Subject: Driverless sweepers for parks and squares

Dear design office,

We are a city's parks and streets department, and we also buy for several neighbouring towns. We are preparing a tender for a battery-driven street sweeper that works without a driver on park paths, squares and campuses, 100 machines a year. Our ride-on sweepers are too wide and heavy for these places, so staff sweep them by hand.

The machine must pass our gates and travel on a van's tail lift. It may be 1,850 mm long, 1,100 mm wide and 1,400 mm high at most, and weigh 400 kg empty. It must turn round within 3.5 m and climb short ramps of 10 degrees fully laden.

We need a swept path of at least 850 mm at 4 km/h, for four hours on one charge, with the dust kept down by water all that time. It must take leaves, grit, cans and half-litre bottles, up to 70 mm across, and hold 50 litres or 50 kg. At the depot it must empty itself on to the floor of a collecting bay, with nobody lifting.

It works among walkers, children and dogs, beside steps and ponds. It must stop for people and for drops by itself, and an adult beside it must be able to stop it by hand. If it does touch somebody, it may push with no more than 200 N.

It stays outdoors all year; the electrical equipment must meet IP45. Our charging stations exist already: 48 V, with two contact blades 300 mm apart, centred 150 mm above the ground. The machine must dock by itself.

The maker will be a builder of municipal machines, with the usual machining, welding, sheet-metal and coating shops, and suppliers of castings, forgings, extrusions, pressings, gears, rubber, electronics and all common kinds of plastic parts.

Kind regards,
Parks and Streets Procurement

The designer's answer:

## What the paths ask for

I design for 390 kg: 320 kg empty, 50 kg of litter and 20 kg of water. A 10 degree ramp then takes 390 × 9.81 × sin 10° = 664 N, plus about 75 N of rolling drag. On 350 mm wheels that is 129 N m. The other load cases are a kerb strike on the front wheel, a hand pulling on the roof fittings, and 500 N of litter in the hopper.

## Throw the litter, don't suck it

A suction sweeper with a 150 mm pipe needs about 28 m/s to carry wet litter and grit. That is 0.5 m³/s at roughly 3 kPa, or 1.5 kW of air and twice that at the motor. Four hours would take 12 kWh and some 120 kg of battery.

A roller brush does it mechanically. At 500 rpm the bristle tips of a 280 mm roller run at 7.3 m/s, enough to throw grit 2.7 m up before drag, and the hopper's threshold is only 0.49 m high. The roller turns against the wheels, lifts litter up its front and throws it back through a throat of 115 × 524 mm. A rolled stainless guide keeps litter on the bristles. A 150 W fan then only has to draw dust through a pleated filter.

Two side brushes bring litter in from the edges. They lean forward 5 degrees, so that their front rims sweep it inward.

## One wheel between two brushes

The side brushes leave 204 mm between their tips. Two steered front wheels, set usefully far apart, would stand where the brushes turn, so I use one 80 mm wide wheel in the middle and drive the rear pair. A bought transaxle with motor, differential and brake gives 39 N m rated and 90 N m peak at each wheel, 180 N m against the 129 needed.

With 900 mm between the axles and 60 degrees of lock, the turning centre lies 900/tan 60° = 520 mm from the middle. The bumper's outer tip then sweeps a circle of about 3.1 m.

Turning the front wheel on the spot, under an estimated 1,660 N, takes about 0.8 × 1,660 N × 28 mm = 37 N m. The servo gives 40 rated and 60 at its peak, through a 50:1 gearbox and a 2:1 belt. Without a brake it would hold its angle only while powered, so its motor has a spring brake of 0.5 N m, which makes 50 at the stem. With the brake it stands 240 mm tall and ends 31 mm under the electronics' shelf. The 30 mm stem runs in taper roller bearings. A kerb strike of 1.6 kN at the hub bends it to 127 MPa at the lower bearing, and S355 bar this thick yields at about 335.

The price of three wheels is stability. At full speed on full lock the side pull would be 3.7 m/s², which I estimate to be near tipping. So the machine slows past 20 degrees of steering, to 0.5 m/s at full lock.

## Brushes that find the road

Fixed brushes would leave hollows unswept and lose contact as they wear. The roller hangs on two trailing arms, 200 mm long, that swing from 11 degrees down to 23 up: 38 mm for wear and hollows, 78 mm of lift. The roller motor sits almost above the pivot, so it barely loads the lift.

Each lift actuator works through a slotted link. It raises the brush by the slot's end and otherwise leaves it to ride by its own weight. With 750 N on about 120 mm at the least it gives some 90 N m; the roller needs about 24 N m for 12 kg at 200 mm.

## Emptying without lifting

A drawer with 50 kg in it is too heavy for one person, and a tipping hopper needs a lifting frame. Instead, the tail gate is both the back and the lower floor of the hopper. It swings 70 degrees out from under the litter, and its floor then hangs at 84 degrees, so nothing stays on it.

Two 1,000 N actuators give 330 N m when it is shut and 134 N m wide open. There I estimate the gate's own weight at about 47 N m. Their screws lock themselves, so no latch is needed. The top of the gate's skin is rolled about the hinge, which keeps the slot under the panel above it below 4 mm at every angle.

## Among walkers

A safety scanner under the nose looks ahead at 160 mm above the road. With anything in its warning field the machine creeps at 0.3 m/s. The bumper's switches cut the motor, so the spring brake must do the stopping. If it holds the motor's peak of 180 N m, that is 180/0.175 = 1,030 N, or 2.6 m/s². After 0.1 s of reaction it stops from creep on the level in 30 + 17 = 47 mm, inside the bumper's 60 mm of travel. The bumper bar is 989 mm wide, since the side brushes would reach 109 mm past each end of a 770 mm one. It sits on two sprung rods, each free to move alone, so a push at one end can't jam them. The springs press with 54 N at rest and 146 N at the stop.

Down a 10 degree ramp, at 430 kg laden, a creep of 0.3 m/s would take about 80 mm to stop, or 155 if the machine rolls free until the brake bites. So it goes down any slope of more than 3 degrees at 0.1 m/s. Even rolling free at first, it then stops in 18 + 35 = 53 mm if the brake holds 180 N m. At 3 degrees, 0.3 m/s takes 32 + 27 = 59 mm, plus 1.5 before the switches let go, so that threshold must come down.

Four roof arms carry cameras and drop sensors that look 30 degrees outward. The arms are hollow aluminium castings, and 100 N at the tip gives about 12 MPa near the foot.

## Steel inside, thin covers outside

Two 4 mm laser-cut side plates hold the rear axle, roller pivots, brush pivots and gate hinge, so one cutting program sets their positions. Welding still pulls the plates, so axle, rods and hopper are 618 mm wide for a 624 mm gap, and shims of 1 to 5 mm are picked at each end. The rails are 40 × 40 × 2 tube: 2 kN midway between the axles gives 65 MPa in each of the two.

At 100 machines a year, sheet and tube need no tools of their own. The large covers are 3 mm thermoformed ABS, which needs one-sided forms and draft. Only the pods, four to a machine, justify injection moulds. The arms are investment cast in two halves, so that cables can run inside. The hopper and the gate's pan and cheeks are stainless, because wet litter lies in them. Skirts and most seals are die-cut.

## Power, water and cables

The bought 48 V, 80 Ah battery holds 3.84 kWh. Sweeping takes an estimated 800 W, so 85% of the charge lasts 4.1 hours. Battery, tank and pump stand on the deck, with the electronics on a shelf above them.

A loom runs along each side above the shelf, with free loops to the brush arms, roller and gate. Plugs are keyed. The water joints lie on the tank's front face or ahead of it, away from the battery. The charging contacts sit in a box on the gate, so the machine reverses on to its station.

## Building and servicing it

The frame is welded and coated first. Brush arms, roller, steering and rear axle follow, then bumper, hopper and gate, then supply and electronics, and last doors, roof, shells and the covers at nose and tail. Filter and battery slide out through the right door. A worn roller leaves the same way, once a hatch, the skirt and one arm are off.

## Check against the brief

- **Size:** met. 1,666 of 1,850 mm from bumper to gate sensor with the gate shut, 989 of 1,100 mm over the bumper bar, 1,225 of 1,400 mm to the beacon.
- **Mass:** to be weighed. Specified at 320 kg; a sum over the pieces suggests about 360.
- **Turning:** met, 3.1 of 3.5 m.
- **Ramp:** met on peak torque, with 143 of 180 N m if the machine weighs 360 kg empty; how long the motor bears 1.8 times its rated torque is to be asked of its maker, and grip on wet paving to be tested.
- **Swept path:** to be tested. The tips span 988 mm, but the brushes lean, so they must settle about 5 mm into their bristles to sweep 850.
- **Speed:** met on the level, 5 km/h against 4; missed down slopes of more than 3 degrees, with only 0.1 m/s. It keeps to that even with the warning field free.
- **Four hours:** to be tested; the margin is 2% on a new battery, so age or cold calls for a larger one.
- **Dust water:** missed. About 14 litres lie between the float valve and the outlet, which is 3.5 hours at 4 l/h.
- **Litter size:** to be tested. The tightest steel edge is 80 mm above the road with the roller at its lowest, but bottles must also pass through the bristles, and the front wheel can run over those in the middle.
- **Capacity:** met for volume, about 63 litres level with the throat; the gate's 2 mm floor is still to be tested under 50 kg.
- **Emptying:** to be tested. The gate's floor clears itself, but wet leaves may stick on the hopper's fixed ramp, which slopes at 34 degrees.
- **Stopping for people and drops:** to be tested.
- **Stop by hand:** met, by a roof button 1.15 m up on either side; with one alone, it would be a reach of 690 mm from the other side.
- **200 N push:** missed behind, where there is no bumper and a safety sonar must do the work; at the flanks, which cut in on the inside of a turn with only plain sonars; and by the opening gate, whose rams can press with 330/0.48 = 690 N at its heel. Ahead to be tested. There the springs press with 146 N at most, provided that the brake stops the machine within their travel; down a 10 degree ramp, at 430 kg laden, that takes 53 + 1.5 of the 60 mm, and a brake that holds 180 N m.
- **IP45:** to be tested. The power units are IP65; the control board relies on varnish and its cover; many other parts, such as the motors, actuators, blower, cameras and lamps, still need a rating in the parts list.
- **Outdoors all year:** missed in frost. Tank and pump have no drain, and the battery, which must not be charged below 0 °C, has no heater.
- **Charging station:** the contacts fit, 300 mm apart and hanging across the 150 mm line; docking by itself is to be tested.

## Still to be done

The model that follows has none of these changes yet. Every point holds up its release.

1. Fit a soft switch bumper at the tail; its travel, its room beside the charging contacts and its input on the safety relay have to be worked out.
2. Enlarge the tank to 4 × 4 = 16 litres between valve and outlet; the room has to be found.
3. Measure the drive's spring brake: if it holds 170 N m instead of 180, the bumper's 60 mm are used up down a 10 degree ramp.
4. Fit a drain for the water and a heater for the battery.
5. Put switch edges along the flanks, and limit the gate's force on opening too.
6. Lower the slope threshold from 3 degrees to 2, and keep to 0.1 m/s beyond it only with something in the warning field. The scanner's fields must then allow for the slope: down 10 degrees, 4 km/h takes about 1 m to stop.

design.py (build123d, millimetres) builds the pieces and their assembly, and ends with product, the parts list, where each made piece names the folder of its shop programs. Part 1 of 6:

FILE: design.py
"""Driverless street sweeper. X points forward, Y to the left, Z up, from the ground under the rear axle."""
import contextlib
import functools
from math import acos, atan2, ceil, cos, degrees, hypot, pi, radians, sin, sqrt, tan

from build123d import *


SIDES = (-1, 1)  # right, left
AHEAD, LEFT, UP = Vector(1, 0, 0), Vector(0, 1, 0), Vector(0, 0, 1)
CLEAR = {3: 3.4, 4: 4.5, 5: 5.5, 6: 6.6, 8: 9, 10: 11}  # ISO 273 clearance holes
CLINCH = {3: (4.2, 6.3, 1.5), 5: (6.4, 8.7, 2), 6: (8.7, 11, 4)}  # self-clinching nuts: hole, body, height
COUNTERSINK = 13.7  # for ISO 10642 M6
BASE = (Align.CENTER, Align.CENTER, Align.MIN)
HANG = (Align.CENTER, Align.CENTER, Align.MAX)

# ---- Covers. An outline is a list of corners (x, z, radius), clockwise as seen from the right.
WALL, GAP = 3, 3
SEAM_Y, FLANK_Y = 345, 410
SEAM = [(-338, 128, 45), (-336, 480, 2000), (-311, 1058, 180), (130, 1100, 2500), (1068, 1098, 375), (1085, 352, 60), (670, 352, 60), (560, 128, 80)]
CREASE_INSET = [121, 124, 95, 103, 134, 96, 96, 96]
CREASE_RADIUS = [25, 1900, 175, 1200, 250, 30, 130, 30]
SHOULDER_H, SHOULDER_R, SHOULDER_ANGLES, CREASE_R, CHEEK_CROWN = 10, 26, (6, 21), 40, 0.8
CROWN, CROWN_Y, CROWN_R = 17, 272, 150
PILLAR_Z, NOSE_Z, ROOF_END_X = 606, 366, 860
PANEL_Y, PANEL_Z, PANEL_END_X, PANEL_R = 277, 650, -176, 5
PILLAR_X = PANEL_END_X + GAP  # bonded seam between roof and pillars, which as one piece would not pass under the router
DIMPLE_Y, DIMPLE_D, BLEND_R = 363, 24, 10
SLEEVE_D, SLEEVE_HOLE, SLEEVE_FLANGE, SLEEVE_WASHER = 8.5, 12, (16, 1), (1.5, 1.2)  # a cover floats 1.75 each way under rubber washers, free and squeezed
SLEEVE_H = SLEEVE_WASHER[1] + SLEEVE_FLANGE[1]
RIB_X, RIB_Y, RIB_Z, RIB_T, RIB_SCREWS = (-60, 800), SEAM_Y + 1, 1048, 10, [(x, 1066) for x in (130, 385, 640)]
LAP_W = 48
SHELL_SCREWS = [(-268, 964), (-298, 625), (-184, 318), (1028, 720), (1047, 460)]  # the upper one in front
SHELL_SONARS = [(-296, 400), (893, 972)]
SONAR_SEAT_Y, SONAR_PITCH, SONAR_D = 370, 22, 16
RESET_AT = (800, 800)  # on the left flank, outside the machine's path and its fields
ARCH = [(-202, 120, 0), (-202, 305, 150), (-45, 378, 120)]
RELIEF_X, RELIEF_Z, RELIEF_D, RELIEF_H = -350, 312, 50, 12  # the shell's rim stands back beside the gate, from this height up to the pillar
DOOR_X0, DOOR_X1, DOOR_Z0, DOOR_Z1 = 74, 700, 136, 1076
DOOR = [(DOOR_X0, 372, 14), (DOOR_X0, DOOR_Z1, 24), (DOOR_X1, DOOR_Z1, 24), (DOOR_X1, 385, 30), (605, 245, 60), (605, DOOR_Z0, 24), (190, DOOR_Z0, 18), (190, 270, 150)]
DOOR_Y, DOOR_DEPTH, DOOR_EDGE_R, DOOR_DRAFT = 422, 50, 9, 3
SCOOP_X, SCOOP_W, SCOOP_Z, SCOOP_BAR, SCOOP_H, SCOOP_DEPTH, SCOOP_R = 392, 430, 680, 88, 200, 13, 18
LOCK_X, LOCK_Z, LOCK_D = 655, (462, 912), 19
LOCK_GRIP, CAM_L, CAM_T = 25, 23, 3
HINGE_Z, BUFFER = (550, 920), (16, 17)
HINGE_W, HINGE_SCREWS, RIVET_NUT, STILE, DOOR_STEEL_T = 40, 76, (9, 14, 0.5), (92, 170, 400, 1040), 2  # a rivet nut's hole, length and head; the stile's x and z
LOCK_FLATS = 16
BUFFER_Z = (510, 960)
BADGE_AT, BADGE, BADGE_SINK = (386, 203), (336, 86, 2), 3
DISPLAY_Z, DISPLAY_W, DISPLAY_H = 980, 380, 88
REAR_CAMERA_Z, LAMP_Y, LAMP_Z = 842, 315, (814, 736, 658)
PANEL_SCREW_Y, PANEL_SCREW_Z, PANEL_TOP_SCREW_Y, PANEL_TOP_SCREW_X = 250, 760, 193, -210
PANEL_SPACER, PANEL_DIMPLE, WINDOW_T, WINDOW_LAP = 6, 2, 2, 8  # the panel stands so far off its carriers, and its screws sit so deep
LAMP_D, LAMP_STEM = 44, 12
BEZEL, BEZEL_SCREW, CAMERA = (140, 60, 18), 116, (98, 40, 14)
NOSE_SCREWS = [(side * 130, z) for side in SIDES for z in (520, 700)]  # y, z
HEADLAMP, NOSE_SONAR, SOUNDER, FRONT_CAMERA_Z = (215, 620), (205, 520), (215, 700), 545
LIDAR_Z, LIDAR_SCREW, LIDAR_D, LIDAR_H, LIDAR_DROP, LIDAR_OUT, LIDAR_PITCH = 700, 60, 65, 60, 24, 42, 48  # it hangs under its shelf, above the camera's view and behind the bumper's stop
LIDAR_WAY_Y, LIDAR_WAY_D = 115, 20  # its lead enters the nose to one side, by a hole that passes an M12 plug

# ---- Roof fittings
PAD_Z, PAD_D = 1119, 52
FEET = [(42, 306, 168), (695, 272, 20)]  # x, y and heading of the left arms
STOP_AT, HOOD_X = (450, -266), 680
BUTTON_HOLE, BUTTON_KEY = 22.5, (3.2, 24.2)  # IEC 60947-5-1: hole, and width and reach of its key recess, in a panel of 6 mm at most
HOOD_BASE, HOOD_TOP, HOOD_H = (170, 190), (92, 124), 53
HOOD_SCREWS, BEACON_POSTS, BEACON_GAP = (130, 150), 28, 14
ARM = [(-24, 12, 44, 24), (14, 12, 48, 24), (52, 17, 44, 30), (100, 33, 42, 38), (150, 51, 44, 40), (209, 57, 48, 36), (250, 57, 48, 36)]  # x, z, width, height
DRAFT, ARM_DRAFT = 1.5, 3
ARM_WALL, FOOT_SCREWS, FOOT_SEAT, FOOT_WAY, ARM_BOSS_D, LINER_RISE = 3, [(i * 10, j * 13) for i in SIDES for j in SIDES], 17, 10, 44, 6
POD_X, POD_L, POD_W, POD_Z, POD_H, POD_R, POD_WALL = 293, 168, 112, 35, 65, 30, 2.5
ROOT_SCREWS, WELL_SCREWS = [(x, side * 9) for x in (-72, -54) for side in SIDES], [(i * 50, j * 42) for i in SIDES for j in SIDES]  # from the pod's middle
POD_PLATE_Z, POD_PLATE_T, POD_WINDOW = 2 * (ARM[-1][1] - POD_Z) - POD_WALL, 6, (72, 60)  # on the arm's posts
WELL_H = POD_PLATE_Z - POD_WALL
DOME_X, DOME_D, DOME_SCREW, TIP_X = 298, 38, 52, 356
DROP_SENSOR, DROP_TILT, DROP_Z = (22, 42, 20), 30, -6  # it looks out past shell, gate and brush, at the road 0.66 m beyond the pod

# ---- Frame: 40 x 40 x 2 tube and laser-cut plate, welded
TUBE, TUBE_WALL, TUBE_R = 40, 2, 4
PLATE_Y, PLATE_T = 312, 4
FRAME_Y = PLATE_Y + PLATE_T
SHIM_T = 3  # what goes between the side plates is so much short at each end; shims of 1 to 5 mm are picked to suit the welded frame
FIT_Y = PLATE_Y - SHIM_T
TUBE_Y = FRAME_Y + TUBE / 2
DECK_Z, DECK_T, DECK_X0, FRAME_X0, FRAME_X1 = 480, 6, 215, -280, 1040
DECK_TOP = DECK_Z + DECK_T
POST_X, FRONT_POST_X = (-180, FEET[0][0], FEET[1][0]), 975
CAGE_Z, SHELF_Z, BOW_Y = 1005, 830, 335
SHELF_X0, SHELF_Y, SHELF_T = 402, 268, 6
SHELF_SCREWS, SHELF_BOLT_Y = [(424, side * 100) for side in SIDES], 58
CHAMBER_T, RAMP_X, HOOD_FRONT_X, THROAT_X, THROAT_Y, SILL_Z = 2.5, 247, 635, 362, 262, 60
INLET_Z = 100  # a can or a 1.5 l bottle rolls in under the chamber's front wall
CHAMBER_HOOD = [(THROAT_X + 1, DECK_Z - 1.8), (540, 305), (HOOD_FRONT_X, 150), (HOOD_FRONT_X, INLET_Z)]
SKIRT_L, SIDE_SKIRT_L, SKIRT_T, SKIRT_X, SKIRT_Z, SKIRT_HEM, SKIRT_PITCH = 605, 574, 4, 487, SILL_Z + 13, 5, 140
STRIP_H, STRIP_T, SIDE_STRIP_X, SIDE_STRIP_PITCH = 22, 3, (264, 584, 710), 104  # the roller's arms sink between the first two side strips
FLAP_T, FLAP_FINGER, FLAP_Z = 2, 35, INLET_Z + 13
FLAP_H = FLAP_Z - SKIRT_HEM
TAB = (140, 80, 4)
HATCH, HATCH_T, HATCH_SCREWS = (292, 288, 60), 3, [(330, 303), (375, 303)]  # width, top and corner radius; its lug
LOOM_Y, LOOM_Z, LOOM_PITCH, STOP_BRACKET_T = 280, 948, 7, 3
CABLE_WAY, CABLE_WAY_D = (735, 286), 40
HOSE_WAY, OVERFLOW_WAY, OVERFLOW_D = (975, 130), (975, 224), 12
HOSE_WAYS = [(HOSE_WAY[0], side * HOSE_WAY[1]) for side in SIDES]

# ---- Running gear
WHEEL_R, WHEEL_W, WHEEL_Y, RIM_R, WHEEL_PCD = 175, 80, 385, 133, 100
AXLE_BOLTS, AXLE_FLANGE, AXLE_TUBE_D, HALF_SHAFT_D, HUB_L, HUB_FLANGE = (84, 56), (112, 84, 14), 42, 25, 50, 14
WHEELBASE, FRONT_R, FORK_Y, FORK_T, CROWN_Z = 900, 150, 50, 8, 328
HEAD_Z, HEAD_L, HEAD_PCD, TAPER_BEARING = 345, 145, 108, (30, 62, 17.25)  # bearing 30206
STEER_BELT, STEER_PULLEY_Z, BRIDGE_Z, BRIDGE_T, BRIDGE_Y = 148.1, 503, 555, 4, (-75, 215)  # belt 525-5MGT
BRIDGE_SCREWS = [(x, y) for x in (-25, 25) for y in (BRIDGE_Y[0] - 24, BRIDGE_Y[1] + 24)]
FENCE_X, FENCE_Z, FENCE_H, FENCE_SCREW = 51.5, 526, 60, 32  # the steering belt's guards
PULLEY_TEETH, PULLEY_BORE, TAKE_UP = (30, 60), 20, 3
ROLLER_BELT_W, STEER_BELT_W, PULLEY_HUB = 15, 25, 14  # a pulley is so much longer than its belt is wide
PULLEY_L, STEM_END = ROLLER_BELT_W + PULLEY_HUB, STEER_BELT_W + PULLEY_HUB + 1
MAGNET, HOLDER_D, HOLDER_L, MAGNET_GAP = (6, 3), 12, 14, 1
BEARING = (20, 47, 14)  # 6204

# ---- Sweeping gear
PIVOT_D, BUSH_D, BUSH_FLANGE, HUB_D = 20, 25, 6, 32
ROLLER_X, ROLLER_R, ROLLER_L, ROLLER_ARM, ROLLER_LIFT = 400, 140, 580, 200, (-11, 23)
ROLLER_PIVOT = Vector(ROLLER_X + ROLLER_ARM, ROLLER_R)
ROLLER_BELT, ROLLER_BELT_ANGLE, ROLLER_MOTOR_D, ROLLER_MOTOR_PCD = 286.5, 28, 110, 90  # belt 800-5MGT
ROLLER_MOTOR = Vector(ROLLER_X, ROLLER_R) + Vector(ROLLER_BELT, 0).rotate(Axis.Z, ROLLER_BELT_ANGLE)
ARM_Y, ARM_T, FLATS, HEX, HOUSING_PCD, BELT_Y = FRAME_Y + BUSH_FLANGE, 8, 15, 24, 78, 341
MOTOR_END_Y = BELT_Y + ROLLER_BELT_W + 6  # the motor's pulley has its hub inward, and lies wholly under the guard
ROLLER_LEVER, ROLLER_ANCHOR = (600, 275), (348, 350)
IDLER_T, LEVER_W, PINCH_Z, PINCH_SLIT = 12, 38, -18, (1.5, 55)  # the idler arm's clamp, from the pivot
FLOAT, FLOAT_ROLLER_D, LINK_W, LINK_T, LINK_BASE = 40, 16, 28, 15, 24  # the slotted link on each lift ram
GUARD_DEPTH, GUARD_T, GUARD_SCREWS = 35, 2, [(80, 0), (205, 0)]  # from the roller along the belt
SCROLL_KNEE, SCROLL_R, SCROLL_T = Vector(568, 167), 120, 2  # the roller's guide, 9 to 16 off new bristles
SCROLL_FOOT, SCROLL_HEAD = (70, 80), (122, 61)  # its legs' angle to the road, and their length from the knee
SCROLL_TAB, SCROLL_SEAT, SCROLL_TAB_Y, SCROLL_WEAR, LIP_H = (40, 5), 44, 210, 20, 80  # its two tabs, whose slots follow so much wear
BRUSH_AT, BRUSH_TILT, BRUSH_R, BRUSH_DISC_R, BRUSH_H = (1003, 298, 18), 5, 196, 102, 118
BRUSH_PLATE_Z, BRUSH_ARM_T, BRUSH_WEB, BRUSH_MOTOR_SCREWS, BRUSH_LIFT = 160, 5, 50, 62, (-6, 17)
BRUSH_PIVOT, BRUSH_LEVER, BRUSH_ANCHOR, BRUSH_HUB_L = (780, 278), (797, 405), (492, 405), 70
BRACE_W, BRACE_H, BRACE_T, BRACE_PLATE = 49, 50, 2, (108, 4)
ARM_COVER, ARM_COVER_SCREWS = (90, 66, 2), [(-41, BRUSH_PLATE_Z + z) for z in (30, 68)]  # on the brush arm's outer flange; x and z from the brush
BOSS_H, BOSS_PILOT, EYE_D, EYE_W, EYE_SHOULDER = 7, (14, 4), 10, 18, 20
BUMPER_X, BUMPER_Z, BUMPER_D, BUMPER_HALF, BUMPER_R, BUMPER_TURN, BUMPER_END = 1225, 260, 25, 235, 75, 14, 218
BUMPER_BRACKET_Y, BUMPER_BRACKET_T, BUMPER_BOLTS = 180, 5, [(x, 160) for x in (900, 940, 980)]
BUMPER_TRAVEL, GUIDE_L, GUIDE_Y, SEAT_GAP, SEAT_T, SLEEVE_WALL = 60, 180, BUMPER_BRACKET_Y - HUB_D / 2, 33, 3, 1.5
LUG_HOLE, LUG_T, LUG_REACH, LUG_SLOT = 14, 6, 22, 16  # the bar's lugs: their hole in the bar, the reach to the pin, and the left one's slot
PIN_D, PIN_SET, FORK_SLOT = 8, 11, (6.5, 27)  # the pin stands so far behind the rod's forked end
SPRING_WIRE, SPRING_D, SPRING_COILS, SPRING_FREE, SPRING_L = 2, 26, 13, 135, 100  # the pair presses with 54 N at rest and 146 N at the stop
FLANGE_T = BUSH_FLANGE - 0.3
ROD_L = SEAT_GAP + SEAT_T + SPRING_L + GUIDE_L + 2 * FLANGE_T
GUIDE_END_X = BUMPER_X - BUMPER_D / 2 - LUG_REACH + PIN_SET - ROD_L + FLANGE_T
SWITCH_D, SWITCH_L, SWITCH_GAP, SWITCH_GRIP, SWITCH_LUG_T = 12, 35, 2.5, 11, 4  # the gap to its target, and its face's reach past the lug
SWITCH_RISE, DISC_D, DISC_T = 32, 84, 4  # a bumper switch stands so far above its rod, and faces the disc on the rod's tail
SCANNER, SCANNER_Z, SCANNER_SCREWS, SCANNER_PLATE_T = (80, 45, 50), 208, 94, 5  # width, height of the case and of the optics under it, which scan 160 above the road
SCANNER_POST_Z, SCANNER_SHELF, SCANNER_SHELF_Z = 250, (176, 85), 126
NOZZLE_AT, NOZZLE_AIM = (1110, 72), (50, 25)  # x and y; degrees outward and downward, at the road just ahead of the side brush

# ---- Hopper and tail gate; the gate's sizes are from its hinge, when it is shut
GATE_HINGE, GATE_POSE, GATE_OPEN, GATE_Y, GATE_T = (-316, 619), 27, 70, 274, 2
GATE_BACK, CHEEK_T, DRAIN_D, DRAIN_Y = -32, 4, 6, 200
CHEEK_Y = GATE_Y + CHEEK_T
PIVOT_HUB_L = FIT_Y - CHEEK_Y - BUSH_FLANGE - 0.5
EDGE_H, EDGE_LEG, EDGE_TOP = 10, (8, 2), -34  # the switch edge on each cheek
CHEEK = [(GATE_BACK, -482, 4), (GATE_BACK, 20, 12), (22, 20, 12), (61, -20, 20), (65, -217, 100), (98, -344, 100), (183, -534, 3)]
GATE_PIN, GATE_ANCHOR = (14, -380), (-151, 585)
SKIN_Y, SKIN_Z, SKIN_SCREWS = 292, (-42, -306), [(side * 241, z) for side in SIDES for z in (-56, -270)]
BROW_R, BROW_ARC = 36.5, (-20, 55)  # the skin's rolled top: inner radius about the hinge, and degrees above the level
NUMBER_PLATE, NUMBER_PLATE_Z, NUMBER_PLATE_SCREWS = (214, 62, 1), -145, (196, 44)
BOX_X, BOX_Y, BOX_Z, BOX_SCREWS = -105, 216, (-316, -454), [(side * 232, z) for side in SIDES for z in (-330, -442)]
CONTACT_AT, CONTACT_SCREWS, BOX_SONAR_Z = (150, -383), [(i * 20, j * 20) for i in SIDES for j in SIDES], -338
GATE_LEAD_Z = -100  # the dock box's leads meet the skin here, so that the open gate keeps them off the pillars
EAR, EAR_SCREWS = (36, 32), [(side * 249, -466) for side in SIDES]
DOUBLER_T, DOUBLER_R, DOUBLER_SCREWS = 2, 28, [(17, -341), (20, -403), (-11, -454)]
HOPPER_Y, HOPPER_T, HOPPER_TOP, PLUG_D = 270, 2, 640, 20
HOPPER_FLOOR = [(-118, 76), (-118, 265), (205, DECK_TOP), (RAMP_X, DECK_TOP)]
HOPPER_LID = [(-295, HOPPER_TOP), (250, HOPPER_TOP), (365, 525), (365, DECK_TOP), (397, DECK_TOP)]
SEAL_W, SEAL_T, SEAL_GAP, SEAL_Y, SEAL_Z = 12, 6, 4, 260.5, (138, 577)  # the shut gate squeezes the foam by a third
HEADER_Z, SILL_SEAL = (574, 595), (4, 214)  # the sill seal butts into its neighbours
PAN_L, LEDGE, LEDGE_Z, LIP_SEAL_H = 210, (45, 27), 131, 57  # the pan stops 3 short of its switch edge, and lifts the lip seal by 2; slope and width of that seal's ledge
GATE_SWITCH, FLAG = (-255, 159), (28, 30, 3)  # x and z of the flag's face on the shut gate
BAFFLE, BAFFLE_T, BAFFLE_SLOT, BAFFLE_PITCH, BAFFLE_SLOTS = [(290, 600), (10, 560)], 1.5, (120, 4), (8, 130), (14, 4)
HOPPER_REAR_X, HOPPER_STUD, HOPPER_SCREWS = GATE_HINGE[0] + GATE_BACK + GATE_T + SEAL_GAP, (-100, 618), [(384, y) for y in (-220, 0, 220)]
FILTER_X, FILTER, FILTER_FLANGE, FILTER_GASKET, PLEAT = 162, (144, 456, 100), (162, 4), (4.5, 3), 12  # the gasket free and squeezed
RAIL_W, SHAKER_Y, KNOB_PITCH = 8, -150, 196
PLENUM, FAN_Y, FAN_INLET, FAN_SCREWS = (168, 460, 160), 110, 130, [(-125, -70), (-125, 70), (105, -70)]
FAN_REACH, FAN_OFFSET, FAN_OUTLET, FAN_FLANGE = 160, 94, (80, 95), 8
DUCT_X, DUCT_Y, DUCT_Z, DUCT_T = (14, 174), FAN_Y + FAN_REACH + SEAL_GAP, (380, 915), 1.5

# ---- Supply, water and electronics
BATTERY_X, BATTERY, BATTERY_SCREWS = 545, (250, 500, 230), (190, 530)
TANK_X, TANK, TANK_WALL, NECK_D, NECK_L, TANK_RODS = 760, (130, 510, 320), 4, 56, 30, (152, 240)
PUMP_AT, PUMP_SCREWS, OUTLET = (950, -240), (50, 70), (-224, 516)
NECK, INLET, OVERFLOW, COUPLING = (-195, 750), (-134, 750), (OVERFLOW_WAY[1], 775), (-118, 610)  # y, z; every joint lies ahead of the tank and under the shelf
COUPLING_D, VALVE_D, VALVE_L = 19, 12, 24
BOARD_AT, BOARD, STANDOFF = (502, 195), (190, 120, 1.6), 12
BOARD_SCREWS = [(k * (BOARD[0] / 2 - 6), side * (BOARD[1] / 2 - 8)) for k in (-1, 0, 1) for side in SIDES]
PLUG_Y, BOARD_ROOM, BOARD_WALL, BOARD_HUMP = BOARD[1] / 2 - 10, 11.5, 2, (176, 56, 5.5)
BOARD_PLUGS = {  # x, y, pins
    **{name: (x, -PLUG_Y, pins) for x, (name, pins) in zip((-73, -54, -35, -16, 16, 35, 54, 73), {
        "right gate": 6, "left gate": 6, "roller": 6, "right brush": 6, "left brush": 6, "pump": 2, "shaker": 4, "switched 24 V": "XT30"}.items())},
    **{name: (11 * k, PLUG_Y, pins) for k, (name, pins) in zip((*range(-7, -1), *range(1, 8)), {
        "right lamps": 4, "left lamps": 4, "beacon": 2, "sounder": 2, "right headlamp": 2, "left headlamp": 2,
        "right edge": 2, "left edge": 2, "floor edge": 2, "battery": 3, "drives": 3, "fan": 3, "computer": 3}.items())},
    "live 24 V": (-11, PLUG_Y - 11, 8)}  # each supply has a plug that fits nowhere else
PLUG_WINDOWS = {2: (8.8, 7.7), 3: (9, 9.7), 4: (9, 11.7), 6: (13.5, 10.5), 8: (13.2, 12.5), "XT30": (11.2, 7)}  # round sealed JST JWPF headers and the inlet
UNITS = {  # x, y, length, width, height, and the cable that each socket takes
    "Isolator": (476, -215, 80, 70, 60, [8, 8]), "Main fuse": (574, -225, 100, 44, 40, [8, 8, 8]), "Contactor": (672, -215, 90, 60, 70, [8, 8, 5]),
    "Fuse block": (552, -130, 230, 44, 45, [8, 8, 8, 10, 9, *[7] * 6, 6]), "Traction driver": (525, -5, 170, 120, 60, [10, 4, 4, 11, 6, 3, 3]),
    "Roller driver": (690, -5, 150, 100, 50, [9, 4, 4, 9, 3, 3]), "Brush driver": (740, -115, 126, 80, 40, [7, 4, 4, 7, 7, 3]),
    "Steering driver": (878, -115, 130, 80, 40, [7, 4, 7, 4]), "Converter 24 V": (875, -215, 120, 74, 35, [7, 7, 5]), "Converter 12 V": (860, 0, 120, 74, 35, [7, 6]),
    "Computer": (822, 172, 240, 170, 75, [6, 6, 6, 3, *[4] * 16]), "Safety relay": (650, 185, 96, 100, 55, [7, 7, 5, 5, 3, 6, 6, *[4] * 6, 5]),
    "Charge guard": (500, 94, 110, 50, 40, [7] * 4)}


def heading(angle):
    return Vector(cos(radians(angle)), sin(radians(angle)))


def outline(corners):
    """A face through corners (x, y) or (x, y, radius)."""
    spots, turns = [Vector(c[0], c[1]) for c in corners], []
    for k, corner in enumerate(corners):
        here, radius = spots[k], corner[2] if len(corner) > 2 else 0
        back, on = (spots[k - 1] - here).normalized(), (spots[(k + 1) % len(spots)] - here).normalized()
        half = radians(back.get_angle(on)) / 2
        reach = radius / tan(half) if radius else 0
        turns.append((here + back * reach, here + (back + on).normalized() * (radius / sin(half) - radius) if radius else None, here + on * reach))
    edges = []
    for (start, middle, end), following in zip(turns, turns[1:] + turns[:1]):
        if middle is not None:
            edges.append(Edge.make_three_point_arc(start, middle, end))
        if (following[0] - end).length > 1e-6:
            edges.append(Edge.make_line(end, following[0]))
    face = Face(Wire(edges))
    return face if face.normal_at().Z > 0 else -face


def inset(corners, by, radii=None):
    """The corners of a clockwise outline whose sides have moved inward, all alike or each by its own amount."""
    count = len(corners)
    by, spots, moved = by if isinstance(by, list) else [by] * count, [Vector(c[0], c[1]) for c in corners], []
    for k, here in enumerate(spots):
        a, b = (here - spots[k - 1]).normalized(), (spots[(k + 1) % count] - here).normalized()
        turn = a.cross(b).Z
        spot = here + (a * by[k] - b * by[k - 1]) / turn
        moved.append((spot.X, spot.Y, radii[k] if radii else corners[k][2] and corners[k][2] + (by[k] if turn > 0 else -by[k])))
    return moved


@functools.cache
def on_crown(x=None, z=None, front=False, below=0):
    """The plane that touches the black band's middle at that x (on top) or z (at the tail or the nose); its x axis points to the robot's left at the nose, and to its right on top and at the tail."""
    rim = outline(inset(SEAM, below - CROWN)).outer_wire()
    probe = Axis((x, 0, 0), (0, 1, 0)) if z is None else Axis((0, z, 0), (1 if front else -1, 0, 0))
    hits = [(spot, edge) for edge in rim.edges() for spot in edge.find_intersection_points(Edge.make_line(probe.position, probe.position + probe.direction * 2000))]
    spot, edge = max(hits, key=lambda hit: hit[0].dot(probe.direction))
    way = edge.tangent_at(spot)
    out = Vector(way.Y, -way.X) * (1 if Vector(way.Y, -way.X).dot(probe.direction) > 0 else -1)
    return Plane((spot.X, 0, spot.Y), x_dir=(0, 1 if front else -1, 0), z_dir=(out.X, 0, out.Y))


def on_nose(y, z, below=0):
    return on_crown(z=z, front=True).location * Pos(y, 0, -below)


def on_tail(y, z, below=0):
    return on_crown(z=z).location * Pos(-y, 0, -below)


def on_pillar(side, z):
    """A lamp's place on the tail's slanted corner."""
    slope = CROWN / (SEAM_Y - CROWN_Y)
    return on_tail(side * LAMP_Y, z, slope * (LAMP_Y - CROWN_Y)) * Rot(0, -side * degrees(atan2(slope, 1)), 0)


def bend_radius(t):
    return t if t <= 3 else round(2.6 * t) / 2


def folded(points, t, rolled=None):
    """The section of a sheet that lies to the left of a line through the points; rolled gives single corners, by their number, a wide inner radius."""
    spots = [Vector(p[0], p[1]) for p in points]
    ways = [(b - a).normalized() for a, b in zip(spots, spots[1:])]
    near, far = [], []
    for k, (spot, a, b) in enumerate(zip(spots, ways[:1] + ways, ways + ways[-1:])):
        inner = (rolled or {}).get(k, bend_radius(t))
        turn, other = a.cross(b).Z, spot + Vector(-a.Y - b.Y, a.X + b.X) * (t / (1 + a.dot(b)))
        radii = (0, 0) if abs(turn) < 1e-9 else (inner + t, inner) if turn > 0 else (inner, inner + t)
        near.append((spot.X, spot.Y, radii[0]))
        far.append((other.X, other.Y, radii[1]))
    return outline(near + far[::-1])


def linked(eyes):
    """The face inside a band drawn clockwise round eyes (x, y, radius)."""
    ends = []
    for (x0, y0, r0), (x1, y1, r1) in zip(eyes, eyes[1:] + eyes[:1]):
        out = heading(degrees(atan2(y1 - y0, x1 - x0) + acos((r0 - r1) / hypot(x1 - x0, y1 - y0))))
        ends.append((Vector(x0, y0) + out * r0, Vector(x1, y1) + out * r1))
    edges = [e for (a, b), (c, _) in zip(ends, ends[1:] + ends[:1]) for e in (Edge.make_line(a, b), Edge.make_tangent_arc(b, b - a, c))]
    return -Face(Wire(edges)) if Face(Wire(edges)).normal_at().Z < 0 else Face(Wire(edges))


def arc_slot(centre, spot, width, first, last):
    """The room that a circle needs as it turns about the centre."""
    out = (spot - centre).normalized() * (width / 2)
    along = out.rotate(Axis.Z, 90 if last > first else -90)
    spots = [centre + (spot - centre + shift).rotate(Axis.Z, angle) for shift, angle in
             ((out, first), (out, (first + last) / 2), (out, last), (along, last), (-out, last), (-out, (first + last) / 2), (-out, first), (-along, first), (out, first))]
    face = Face(Wire([Edge.make_three_point_arc(*spots[k:k + 3]) for k in (0, 2, 4, 6)]))
    return face if face.normal_at().Z > 0 else -face


def stepped(outside, bores=(), start=0, lead=0.5):
    """The half section of a turned piece along Z, from (diameter, length) steps outside and inside; every corner that stands out has a lead-in chamfer."""
    def run(steps):
        z, out = start, []
        for d, length in steps:
            out += [Vector(d / 2, z), Vector(d / 2, z + length)]
            z += length
        return out
    spots, corners = run(outside) + run(bores or [(0, sum(length for _, length in outside))])[::-1], []
    for before, here, after in zip(spots[-1:] + spots, spots, spots[1:] + spots[:1]):
        edge = min(lead, 0.4 * (before - here).length, 0.4 * (after - here).length)
        if here.X and edge > 0.1 and (here - before).cross(after - here).Z > 0:
            corners += [here + (before - here).normalized() * edge, here + (after - here).normalized() * edge]
        else:
            corners.append(here)
    return Plane.XZ * outline([(c.X, c.Y) for c in corners])


def grid(size, at=(0, 0)):
    return [(at[0] + i * size[0] / 2, at[1] + j * size[1] / 2) for i in SIDES for j in SIDES]


def ring(pcd, count=4, start=45, at=(0, 0)):
    return [tuple(Vector(at) + heading(start + 360 * k / count) * (pcd / 2))[:2] for k in range(count)]


def pair(pitch):
    return [(side * pitch / 2, 0) for side in SIDES]


def facing(spot, way):
    return Plane(spot, z_dir=way).location


def on(place, spots, z=0, flip=False):
    """Places at those spots of a place's plane; flipped, they look the other way."""
    return [place * Location((x, y, z), (180 * flip, 0, 0)) for x, y in spots]


def seen_from(place, places):
    return [place.inverse() * other for other in places]


def outward(side, spot, y):
    """A place at (x, z), y from the middle on that side, whose Z points outward."""
    x, z = tuple(spot)[:2]
    return Location((x, side * y, z), (-90 * side, 0, 0))


def inward(side, spot, y):
    return outward(-side, spot, -y)


def upright(side, y, t, spot=(0, 0)):
    """The place of a plate that is drawn as seen from the right and stands from y to y + t on that side."""
    return outward(-1, spot, y if side < 0 else -y - t)


def xz(place):
    return Vector(place.position.X, place.position.Z)


def brush_place(side):
    return Location((BRUSH_AT[0], side * BRUSH_AT[1], BRUSH_AT[2]), (0, BRUSH_TILT, 0))


def arm_places():
    return [Location((x, side * y, PAD_Z), (0, 0, side * turn)) for x, y, turn in FEET for side in SIDES]


def stop_places():
    """The left stop button and its bracket are the right ones, turned about."""
    x, y = STOP_AT
    return [Pos(x, y, PAD_Z), Location((x, -y, PAD_Z), (0, 0, 180))]


def on_gate(x, spots):
    """Places (y, z) on the gate, looking to the rear."""
    return [Plane((x, y, z), x_dir=(0, -1, 0), z_dir=(-1, 0, 0)).location for y, z in spots]


def panel_screws():
    return [on_tail(side * PANEL_SCREW_Y, PANEL_SCREW_Z) for side in SIDES] + on(on_crown(x=PANEL_TOP_SCREW_X).location, pair(2 * PANEL_TOP_SCREW_Y))


GATE = Location((GATE_HINGE[0], 0, GATE_HINGE[1]), (0, GATE_POSE, 0))
SILL = Location(Vector(GATE_HINGE) + Vector(CHEEK[0][:2]), (0, 0, degrees(atan2(CHEEK[-1][1] - CHEEK[0][1], CHEEK[-1][0] - CHEEK[0][0])))) * Pos(0, GATE_T + SEAL_GAP)  # along the shut gate's floor
PANEL_WAY = (on_crown(x=PANEL_END_X).origin - on_crown(z=PANEL_Z - 3).origin).normalized()
PANEL = Plane(on_crown(x=PANEL_END_X).origin, x_dir=PANEL_WAY, z_dir=(-PANEL_WAY.Z, 0, PANEL_WAY.X)).location
DISPLAY, DISPLAY_DEPTH, DISPLAY_SCREWS = on_tail(0, DISPLAY_Z, 34), 18, (356, 44)


# ---------------------------------------------------------------- Covers: thermoformed ABS, trimmed and drilled

@functools.cache
def shell_body(wall):
    """The right side shell as a solid, Z outward from the seam; with a wall, the room inside it."""
    crease = inset(SEAM, CREASE_INSET, CREASE_RADIUS)
    lean, slope = SHOULDER_ANGLES
    radius, centre = SHOULDER_R - wall, (SHOULDER_R + SHOULDER_H * sin(radians(lean))) / cos(radians(lean))
    low, outer = SHOULDER_H + radius * cos(radians(slope)), inset(SEAM, centre - radius * sin(radians(slope)))
    turns = [radians(slope * k / 2) for k in (2, 1, 0)]
    blend = [(FLANK_Y - SEAM_Y - CREASE_R + (CREASE_R - wall) * cos(a), inset(crease, -(CREASE_R - wall) * sin(a))) for a in turns]
    high, inner = blend[0]
    cheek = [(low + (high - low) * f + CHEEK_CROWN * 4 * f * (1 - f), [[u + (v - u) * f for u, v in zip(a, b)] for a, b in zip(outer, inner)]) for f in (0, 0.25, 0.5, 0.75, 1)]
    with BuildPart() as body:
        extrude(outline(inset(SEAM, wall / cos(radians(lean)))[::-1]), SHOULDER_H + radius, taper=lean)
        fillet(body.faces().sort_by(Axis.Z)[-1].edges(), radius)
        split(bisect_by=Plane.XY.offset(low), keep=Keep.BOTTOM)
        for sections in (cheek, blend):
            for height, corners in sections:
                with BuildSketch(Plane.XY.offset(height)):
                    add(outline(corners))
            loft()
        for spots, seat, length, width in ((SHELL_SCREWS, DIMPLE_Y, 0, DIMPLE_D), (SHELL_SONARS, SONAR_SEAT_Y, SONAR_PITCH, SONAR_D + 10)):
            for x, z in spots:
                floor = seat - SEAM_Y - wall
                with BuildPart(mode=Mode.SUBTRACT) as dimple:
                    with BuildSketch(Plane((x, z, floor))):
                        SlotCenterToCenter(length, width + 1.8 * wall, rotation=90) if length else Circle(width / 2 + 0.9 * wall)
                    extrude(amount=50, taper=-6)
                    fillet(dimple.faces().sort_by(Axis.Z)[0].edges(), 3 + wall)
                rim = [e for e in body.edges() if all(hypot(p.X - x, p.Y - z) < 36 and p.Z > floor + wall + 3.1 for p in (e @ 0, e @ 0.5, e @ 1))]
                fillet(rim, BLEND_R - wall)
    return body.part


def shell_opening():
    """The wheel arch and the doorway, which are one cut."""
    room = DOOR_DRAFT + GAP
    x0, x1, top = DOOR_X0 - room, DOOR_X1 + room, DOOR_Z1 + room
    return [*ARCH, (x0, 368, 0), (x0, top, 24 + room), (x1, top, 24 + room), (x1, ARCH[0][1], 0)]


@functools.cache
def make_right_shell():
    with BuildPart() as shell:
        add(shell_body(0))
        add(shell_body(WALL), mode=Mode.SUBTRACT)
        with BuildSketch():
            add(outline(shell_opening()))
            with Locations(*SHELL_SCREWS):
                Circle(SLEEVE_HOLE / 2)
            with Locations(*SHELL_SONARS), GridLocations(0, SONAR_PITCH, 1, 2):
                Circle(SONAR_D / 2)
        extrude(amount=FLANK_Y, mode=Mode.SUBTRACT)
        with BuildSketch():
            with Locations((RELIEF_X, (RELIEF_Z + PILLAR_Z) / 2)):
                SlotOverall(PILLAR_Z - RELIEF_Z, RELIEF_D, rotation=90)
        extrude(amount=RELIEF_H, mode=Mode.SUBTRACT)
    return shell.part


def reset_hole():
    return Pos(-RESET_AT[0], RESET_AT[1], FLANK_Y - SEAM_Y)


def make_left_shell():
    with BuildPart() as shell:
        mirror(make_right_shell(), Plane.YZ)
        with Locations(reset_hole()):
            Hole(BUTTON_HOLE / 2)
    return shell.part


def make_shell_rib():
    """Bonded inside the shell over the doorway, it ties the two halves together and is screwed to the top rail."""
    with BuildPart() as rib:
        with BuildSketch():
            lean = radians(SHOULDER_ANGLES[0])
            add(outline(inset(SEAM, WALL / cos(lean) + (RIB_Y + RIB_T - SEAM_Y) * tan(lean))))
            with Locations((RIB_X[0], RIB_Z)):
                Rectangle(RIB_X[1] - RIB_X[0], 100, align=Align.MIN, mode=Mode.INTERSECT)
            with Locations(*RIB_SCREWS):
                Circle(3, mode=Mode.SUBTRACT)
        extrude(amount=RIB_T)
    return rib.part


@functools.cache
def door_body(wall):
    """The right door as a solid, Z outward from its rim; with a wall, the room inside it."""
    face = DOOR_DEPTH - wall
    with BuildPart() as body:
        with BuildSketch():
            add(outline(inset(DOOR, wall - DOOR_DRAFT)))
        with BuildSketch(Plane.XY.offset(face)):
            add(outline(inset(DOOR, wall * (1 - DOOR_DRAFT / DOOR_DEPTH))))
        loft()
        fillet(body.faces().sort_by(Axis.Z)[-1].edges(), DOOR_EDGE_R - wall)
        for way in (1, -1):  # two scoops, deepest at the bar between them
            floor = Location((SCOOP_X, SCOOP_Z + way * (SCOOP_BAR / 2 + 30), face - SCOOP_DEPTH), (way * degrees(atan2(SCOOP_DEPTH, SCOOP_H - 60)), 0, 0))
            with BuildPart(mode=Mode.SUBTRACT) as scoop:
                with BuildSketch(Plane(floor * Pos(0, way * SCOOP_H / 2))):
                    RectangleRounded(SCOOP_W - 60 + 0.4 * wall, SCOOP_H + 0.4 * wall, SCOOP_R + 8 + 0.2 * wall)
                extrude(amount=20, taper=-66)
                fillet(scoop.faces().sort_by(floor.z_axis)[0].edges(), SCOOP_R + wall)
        for rise in (0, 2 * BADGE_SINK):  # the badge's recess
            with BuildSketch(Plane((*BADGE_AT, face - BADGE_SINK + rise))):
                add(outline(inset(badge_outline(), -1 - 0.3 * wall - 1.5 * rise)))
        loft(mode=Mode.SUBTRACT)
    return body.part


@functools.cache
def make_right_door():
    with BuildPart() as door:
        add(door_body(0))
        add(door_body(WALL), mode=Mode.SUBTRACT)
        with Locations(*[(LOCK_X, z, DOOR_DEPTH) for z in LOCK_Z]):
            Hole(LOCK_D / 2)
    return door.part


def make_left_door():
    with BuildPart() as door:
        mirror(make_right_door(), Plane.YZ)
    return door.part


def make_door_stile():
    """Bonded inside the door along its rear edge; both hinges are welded to it."""
    x0, x1, z0, z1 = STILE
    with BuildPart() as stile:
        extrude(outline([(x0, z0, 12), (x0, z1, 12), (x1, z1, 12), (x1, z0, 12)]), DOOR_STEEL_T)
    return stile.part


def make_lock_plate():
    """Bonded inside the door; its 19 x 16 double-D, the cam lock's standard cut-out, takes the key's torque."""
    with BuildPart() as plate:
        with BuildSketch():
            RectangleRounded(40, 60, 6)
        extrude(amount=-DOOR_STEEL_T)
        with BuildSketch():
            Circle(LOCK_D / 2 + 0.15)
            Rectangle(LOCK_FLATS + 0.3, 2 * LOCK_D, mode=Mode.INTERSECT)
        extrude(amount=-DOOR_STEEL_T, mode=Mode.SUBTRACT)
    return plate.part


@functools.cache
def band_body(wall):
    """The black band between the side shells, as a solid round the whole robot that runs on past the seams; with a wall, the room inside it."""
    edge, half = CROWN_Y - 0.11 * wall, SEAM_Y + 25
    with BuildPart() as body:
        with BuildSketch(Plane.XZ):
            add(outline(inset([*SEAM[:6], SEAM[7]], wall - CROWN)))
        extrude(amount=half, both=True)
        for end in (0, -1):
            cheek = body.faces().filter_by(Plane.XZ).sort_by(Axis.Y)[end]
            chamfer(cheek.edges(), CROWN * (half - edge) / (SEAM_Y - CROWN_Y), half - edge, reference=cheek)
        fillet([e for e in body.edges() if all(abs(abs(v.Y) - edge) < 0.01 for v in e.vertices())], CROWN_R - wall)
    return body.part


@functools.cache
def roof_body(wall):
    """The band with level pads for the arms, the stop buttons and the hood."""
    drop = 36
    with BuildPart() as body:
        add(band_body(wall))
        for x, y in [tuple(place.position)[:2] for place in arm_places() + stop_places()] + [(HOOD_X, 0)]:
            slant = 20 if abs(y) > CROWN_Y else 45
            with BuildPart() as pad:
                with BuildSketch(Plane((x, y, PAD_Z - wall - drop))):
                    grow = 5 + drop * tan(radians(slant)) - wall * tan(radians(45 - slant / 2))
                    Circle(PAD_D / 2 + grow) if y else RectangleRounded(HOOD_BASE[0] + 4 + 2 * grow, HOOD_BASE[1] + 4 + 2 * grow, 10 + grow)
                extrude(amount=drop, taper=slant)
                fillet(pad.faces().sort_by(Axis.Z)[-1].edges(), 10 - wall)
    return body.part


def band_skin(body, x, y, z):
    """The sheet over the band, trimmed to those spans."""
    with BuildPart() as skin:
        add(body(0))
        with Locations((x[0], y[0], z[0])):
            Box(x[1] - x[0], y[1] - y[0], z[1] - z[0], align=Align.MIN, mode=Mode.INTERSECT)
        add(body(WALL), mode=Mode.SUBTRACT)
    return skin.part


def roof_holes():
    hood = Pos(HOOD_X, 0, PAD_Z)
    return [(SLEEVE_HOLE, [p for arm in arm_places() for p in on(arm, FOOT_SCREWS)]), (FOOT_WAY, arm_places()),
            (26, stop_places()), (4.5, on(hood, grid(HOOD_SCREWS))), (16, [hood * Pos(-30, 0)])]


def make_roof():
    with BuildPart() as roof:
        add(band_skin(roof_body, (PILLAR_X, ROOF_END_X), (GAP / 2 - SEAM_Y, SEAM_Y - GAP / 2), (900, 1200)))
        for d, places in roof_holes():
            with Locations(*places):
                Hole(d / 2, 8)
    return roof.part


def make_roof_lap():
    """Bonded under the roof's rear edge, it backs the seams to both pillars and closes the gap to the display panel."""
    half = SEAM_Y - GAP
    return band_skin(lambda wall: band_body(WALL + wall), (PILLAR_X - LAP_W / 2, PILLAR_X + LAP_W / 2), (-half, half), (900, 1200))


def pillar_holes(side):
    return [(LAMP_STEM + 0.5, [on_pillar(side, z) for z in LAMP_Z])]


@functools.cache
def make_left_pillar():
    with BuildPart() as pillar:
        add(band_skin(band_body, (-400, PILLAR_X - 0.2), (PANEL_Y + GAP, SEAM_Y - GAP / 2), (PILLAR_Z, 1200)))
        for d, places in pillar_holes(1):
            with Locations(*places):
                Hole(d / 2, 8)
    return pillar.part


def make_right_pillar():
    with BuildPart() as pillar:
        mirror(make_left_pillar(), Plane.XZ)
    return pillar.part


def camera_holes(place):
    return [(4, on(place, pair(BEZEL_SCREW))), (12, [place])]


def panel_holes():
    return [(d, seen_from(PANEL, places)) for d, places in [(6, panel_screws()), *camera_holes(on_tail(0, REAR_CAMERA_Z))]]


def panel_outline():
    low = (PANEL.inverse() * on_tail(0, PANEL_Z)).position.X
    return [(low, -PANEL_Y, 0), (low, PANEL_Y, 0), (-0.8, PANEL_Y, PANEL_R), (-0.8, -PANEL_Y, PANEL_R)]


def display_opening():
    middle = (PANEL.inverse() * on_tail(0, DISPLAY_Z)).position.X
    return [(middle + i * DISPLAY_H / 2, j * DISPLAY_W / 2, 9) for i, j in ((-1, -1), (-1, 1), (1, 1), (1, -1))]


@functools.cache
def panel_body(wall):
    """The band as seen from the display panel, with a dimple for each of its screws."""
    floor = 6 + 0.3 * wall
    with BuildPart() as body:
        add(PANEL.inverse() * band_body(wall))
        with Locations(*[place * Pos(0, 0, -wall - PANEL_DIMPLE) for place in seen_from(PANEL, panel_screws())]):
            Cone(floor, floor + 3 * PANEL_DIMPLE, 2 * PANEL_DIMPLE, align=BASE, mode=Mode.SUBTRACT)
    return body.part


def make_display_panel():
    with BuildPart() as panel:
        extrude(outline(panel_outline()), 200)
        add(panel_body(0), mode=Mode.INTERSECT)
        add(panel_body(WALL), mode=Mode.SUBTRACT)
        extrude(outline(display_opening()), 200, mode=Mode.SUBTRACT)
        for d, places in panel_holes():
            with Locations(*places):
                Hole(d / 2, 8)
    return panel.part


def window_arc():
    """The window's outer radius and the angle that it spans."""
    radius = SEAM[2][2] + CROWN - WALL
    return radius, round(degrees((DISPLAY_H + 2 * WINDOW_LAP) / radius))


def make_display_window():
    radius, angle = window_arc()
    with BuildPart() as window:
        with BuildSketch(Plane.XZ.rotated((0, 0, -angle / 2))):
            with Locations((radius - WINDOW_T / 2, 0)):
                Rectangle(WINDOW_T, DISPLAY_W + 2 * WINDOW_LAP)
        revolve(revolution_arc=angle)
    return window.part


def nose_screws():
    return [on_nose(*spot) for spot in NOSE_SCREWS] + on(on_nose(0, LIDAR_Z), pair(LIDAR_SCREW))


def lidar_way():
    return on_nose(0, LIDAR_Z) * Pos(LIDAR_WAY_Y, -LIDAR_DROP - 16)


def nose_holes():
    sonars = [p for side in SIDES for p in on(on_nose(side * NOSE_SONAR[0], NOSE_SONAR[1]), pair(SONAR_PITCH))]
    return [(SLEEVE_HOLE, nose_screws()), (SONAR_D, sonars), (LAMP_STEM + 0.5, [on_nose(side * HEADLAMP[0], HEADLAMP[1]) for side in SIDES]),
            (LIDAR_WAY_D, [lidar_way()]), (BUTTON_HOLE, [on_nose(*SOUNDER)]), (28, [on_nose(*COUPLING)]), *camera_holes(on_nose(0, FRONT_CAMERA_Z))]


def make_nose():
    with BuildPart() as nose:
        add(band_skin(band_body, (ROOF_END_X + GAP, 1200), (GAP / 2 - SEAM_Y, SEAM_Y - GAP / 2), (NOSE_Z, 1200)))
        for d, places in nose_holes():
            with Locations(*places):
                Hole(d / 2, 8)
    return nose.part


def make_nose_seal():
    """A T-section as it lies along the crown: its foot is bonded under the roof, and the nose squeezes its web by a quarter."""
    with BuildPart() as seal:
        for depth, x0, x1 in ((0, 0, GAP + 1), (WALL, -12, GAP + 12)):
            with BuildPart():
                add(band_body(depth))
                with Locations((ROOF_END_X + (x0 + x1) / 2, 0, PAD_Z)):
                    Box(x1 - x0, 2 * SEAM_Y - GAP - 2, 200, mode=Mode.INTERSECT)
        add(band_body(WALL + 2), mode=Mode.SUBTRACT)
    return seal.part


def make_seam_tape():
    """As it lies on a side shell's rim, from the lamps over the roof and down the nose."""
    with BuildPart() as tape:
        with BuildSketch():
            add(outline(SEAM))
            add(outline(inset(SEAM, 6)), mode=Mode.SUBTRACT)
            split(bisect_by=Plane.ZX.offset(PILLAR_Z))
        extrude(amount=2)
    return tape.part


def badge_outline():
    length, height, _ = BADGE
    return [(-length / 2, -height / 2, 8), (-length / 2, height / 2, 30), (length / 2, height / 2, 8), (length / 2, -height / 2, 30)]


def make_badge():
    with BuildPart() as badge:
        extrude(outline(badge_outline()), BADGE[2])
    return badge.part


# ---------------------------------------------------------------- Roof fittings: arms cast in aluminium, pods moulded in ASA, the rest sintered in nylon

def posts(spots, z, d, height, taper):
    """Drafted pins that start at z with that diameter, and rise or hang."""
    far = d / 2 - abs(height) * tan(radians(taper))
    return [Solid.make_cone(d / 2, far, abs(height), Plane((x, y, z), z_dir=(0, 0, height))) for x, y in spots]


def arm_side(way):
    """All that lies above (1) or below (-1) the seam of a sensor arm."""
    low, high = (26, ARM[0][1]), ARM[-2][:2]
    with BuildPart() as side:
        with BuildSketch(Plane.XZ):
            with BuildLine():
                Spline(low, *[station[:2] for station in ARM[2:-2]], high, tangents=((1, 0), (1, 0)))
                Polyline(high, (280, high[1]), (280, 40 + 70 * way), (-55, 40 + 70 * way), (-55, low[1]), low)
            make_face()
        extrude(amount=50, both=True)
    return side.part


def arm_body(way, wall):
    """The upper (1) or lower (-1) half of a sensor arm as a solid that runs on past the seam; with a wall, the room inside it."""
    (heel, seam, _, _), (end, level, _, _) = ARM[0], ARM[-1]
    lean, roots, seat = tan(radians(ARM_DRAFT)), [(POD_X + x, y) for x, y in ROOT_SCREWS], level - POD_Z - POD_WALL

    with BuildPart() as body:
        for x, z, width, height in ARM[1:]:
            less = wall + 1.5 * (x < -heel)
            y, top = width / 2 - less, height / 2 - less
            with BuildSketch(Plane((x, 0, z), x_dir=(0, way, 0), z_dir=(1, 0, 0))):
                add(outline([(-y - 6 * lean, -6), (top * lean - y, top, 0.38 * height - wall), (y - top * lean, top, 0.38 * height - wall), (y + 6 * lean, -6)]))
        loft()
        if wall:
            split(bisect_by=Plane.YZ.offset(-heel - wall))
            with BuildSketch(Plane((-heel / 2, 0, seam - way))):  # the cable's way through the solid foot
                SlotCenterToCenter(-heel, FOOT_WAY + 1)
            extrude(amount=way * 7)
            add(posts(roots, level - 8 * way, 8.2, way * 28, -1), mode=Mode.SUBTRACT)
            add(posts(FOOT_SCREWS, seam - way, CLEAR[6] + 0.4, way * 16, 0.6))
            add(posts(roots, level - way, CLEAR[4] + 0.5, way * 24, 0.6))
            if way < 0:
                add(posts([(0, 0)], seam - 4, FOOT_WAY + 0.3, way * 12, 1))
        else:
            with BuildPart() as foot:
                with BuildSketch(Plane.XY.offset(seam - way)):
                    RectangleRounded(-2 * heel, ARM[1][2], 12)
                extrude(amount=way * (seam + 1), taper=ARM_DRAFT)
                fillet(foot.faces().sort_by(Axis((0, 0, 0), (0, 0, way)))[-1].edges(), 4)
            split(bisect_by=Plane((end - 4, 0, level), z_dir=(-1, 0, -way * lean)))
            add(posts(roots, level, 9.5, way * seat, DRAFT))
            if way > 0:
                add(posts(FOOT_SCREWS, FOOT_SEAT, 11, way * 12, -1), mode=Mode.SUBTRACT)
    return body.part


def arm_half(way):
    with BuildPart() as half:
        add(arm_body(way, 0))
        add(arm_side(way), mode=Mode.INTERSECT)
        add(arm_body(way, ARM_WALL), mode=Mode.SUBTRACT)
    return half.part


def make_arm_trough():
    return arm_half(-1)


def make_arm_cap():
    return arm_half(1)


def pod_body(wall):
    with BuildPart() as body:
        with BuildSketch():
            RectangleRounded(POD_L + 2 - 2 * wall, POD_W + 2 - 2 * wall, POD_R - wall)
        extrude(amount=POD_H - wall, taper=DRAFT)
        fillet(body.faces().sort_by(Axis.Z)[-1].edges(), 9 - wall)
    return body.part

def make_pod():
    _, level, width, height = ARM[-1]
    middle = level - POD_Z
    with BuildPart() as pod:
        add(pod_body(0))
        add(pod_body(POD_WALL), mode=Mode.SUBTRACT)
        with BuildSketch(Plane.YZ.offset(-POD_L / 2)):  # the arch that sits on the arm
            y, top = width / 2 + 0.3, middle + height / 2 + 0.3
            add(outline([(-y - 1.2, 0), (1 - y, top, 13), (y - 1, top, 13), (y + 1.2, 0)]))
        extrude(amount=6, both=True, mode=Mode.SUBTRACT)
        seat = POD_PLATE_Z + POD_PLATE_T
        add(posts(WELL_SCREWS, seat, 7.5, POD_H - 1.5 - seat, -0.6))
        add(posts(WELL_SCREWS, seat, 2.9, POD_H - POD_WALL - seat, 0.6), mode=Mode.SUBTRACT)
    return pod.part


def make_pod_plate():
    """Bolted on the arm by two rows of screws, it carries the pod at its four corners: a hand's weight bends metal only."""
    (heel, _), (x, y) = ROOT_SCREWS[0], WELL_SCREWS[-1]
    side = [(heel - 8, 22, 6), (-x - 6, y + 7, 8), (x + 7, y + 7, 7)]
    with BuildPart() as plate:
        with BuildSketch():
            add(outline(side + [(u, -v, radius) for u, v, radius in side[::-1]]))
            with Locations((8, 0)):
                RectangleRounded(*POD_WINDOW, 20, mode=Mode.SUBTRACT)
            for d, spots in ((4, ROOT_SCREWS), (CLEAR[4], WELL_SCREWS)):
                with Locations(*spots):
                    Circle(d / 2, mode=Mode.SUBTRACT)
        extrude(amount=POD_PLATE_T)
    return plate.part


def drop_place():
    """The drop sensor's face, from the middle of the pod; it looks along -Z."""
    return Location((TIP_X - POD_X, 0, DROP_Z), (0, -DROP_TILT, 0))


def sensor_hood(wall):
    """The wedge under the lid in which the drop sensor sits."""
    skin = POD_WALL - wall
    with BuildPart() as hood:
        with BuildSketch(Plane((TIP_X - POD_X - 4, 0, wall))):
            RectangleRounded(40 - 2 * wall, 62 - 2 * wall, 8 - wall)
        extrude(amount=-20, taper=2 * DRAFT)
        for face in (Pos(0, 0, -skin), Location((-DROP_SENSOR[0] / 2 - skin, 0, 0), (0, 90, 0))):
            split(bisect_by=Plane(drop_place() * face))
    return hood.part


def lid_wells():
    return posts(WELL_SCREWS, WELL_H, 7.6, -WELL_H, -1)


def make_pod_lid():
    domes = [(DOME_X - POD_X, side * DOME_SCREW / 2) for side in SIDES]
    with BuildPart() as lid:
        with BuildSketch():
            RectangleRounded(POD_L + 1.4 - 2 * POD_WALL, POD_W + 1.4 - 2 * POD_WALL, POD_R - POD_WALL)
        extrude(amount=POD_WALL, taper=DRAFT)
        add([sensor_hood(0), *posts(WELL_SCREWS, WELL_H + POD_WALL, 11.2, -WELL_H, -1), *posts(domes, POD_WALL, 7.3, 12, 0.6)])
        add([sensor_hood(POD_WALL), *lid_wells()], mode=Mode.SUBTRACT)
        with BuildSketch(Plane((TIP_X - POD_X + 0.5, 0, 0))):
            Rectangle(14, 34)
        extrude(amount=-20, taper=DRAFT, mode=Mode.SUBTRACT)
        add(posts(domes, POD_WALL + 12, 2.9, -12, 0.6), mode=Mode.SUBTRACT)
        with Locations((DOME_X - POD_X, 0)):
            Hole(DOME_D / 2 + 0.3, 3)
        with Locations(*WELL_SCREWS):
            Hole(2)
        with Locations(*ROOT_SCREWS):
            Hole(4.5)
    return lid.part
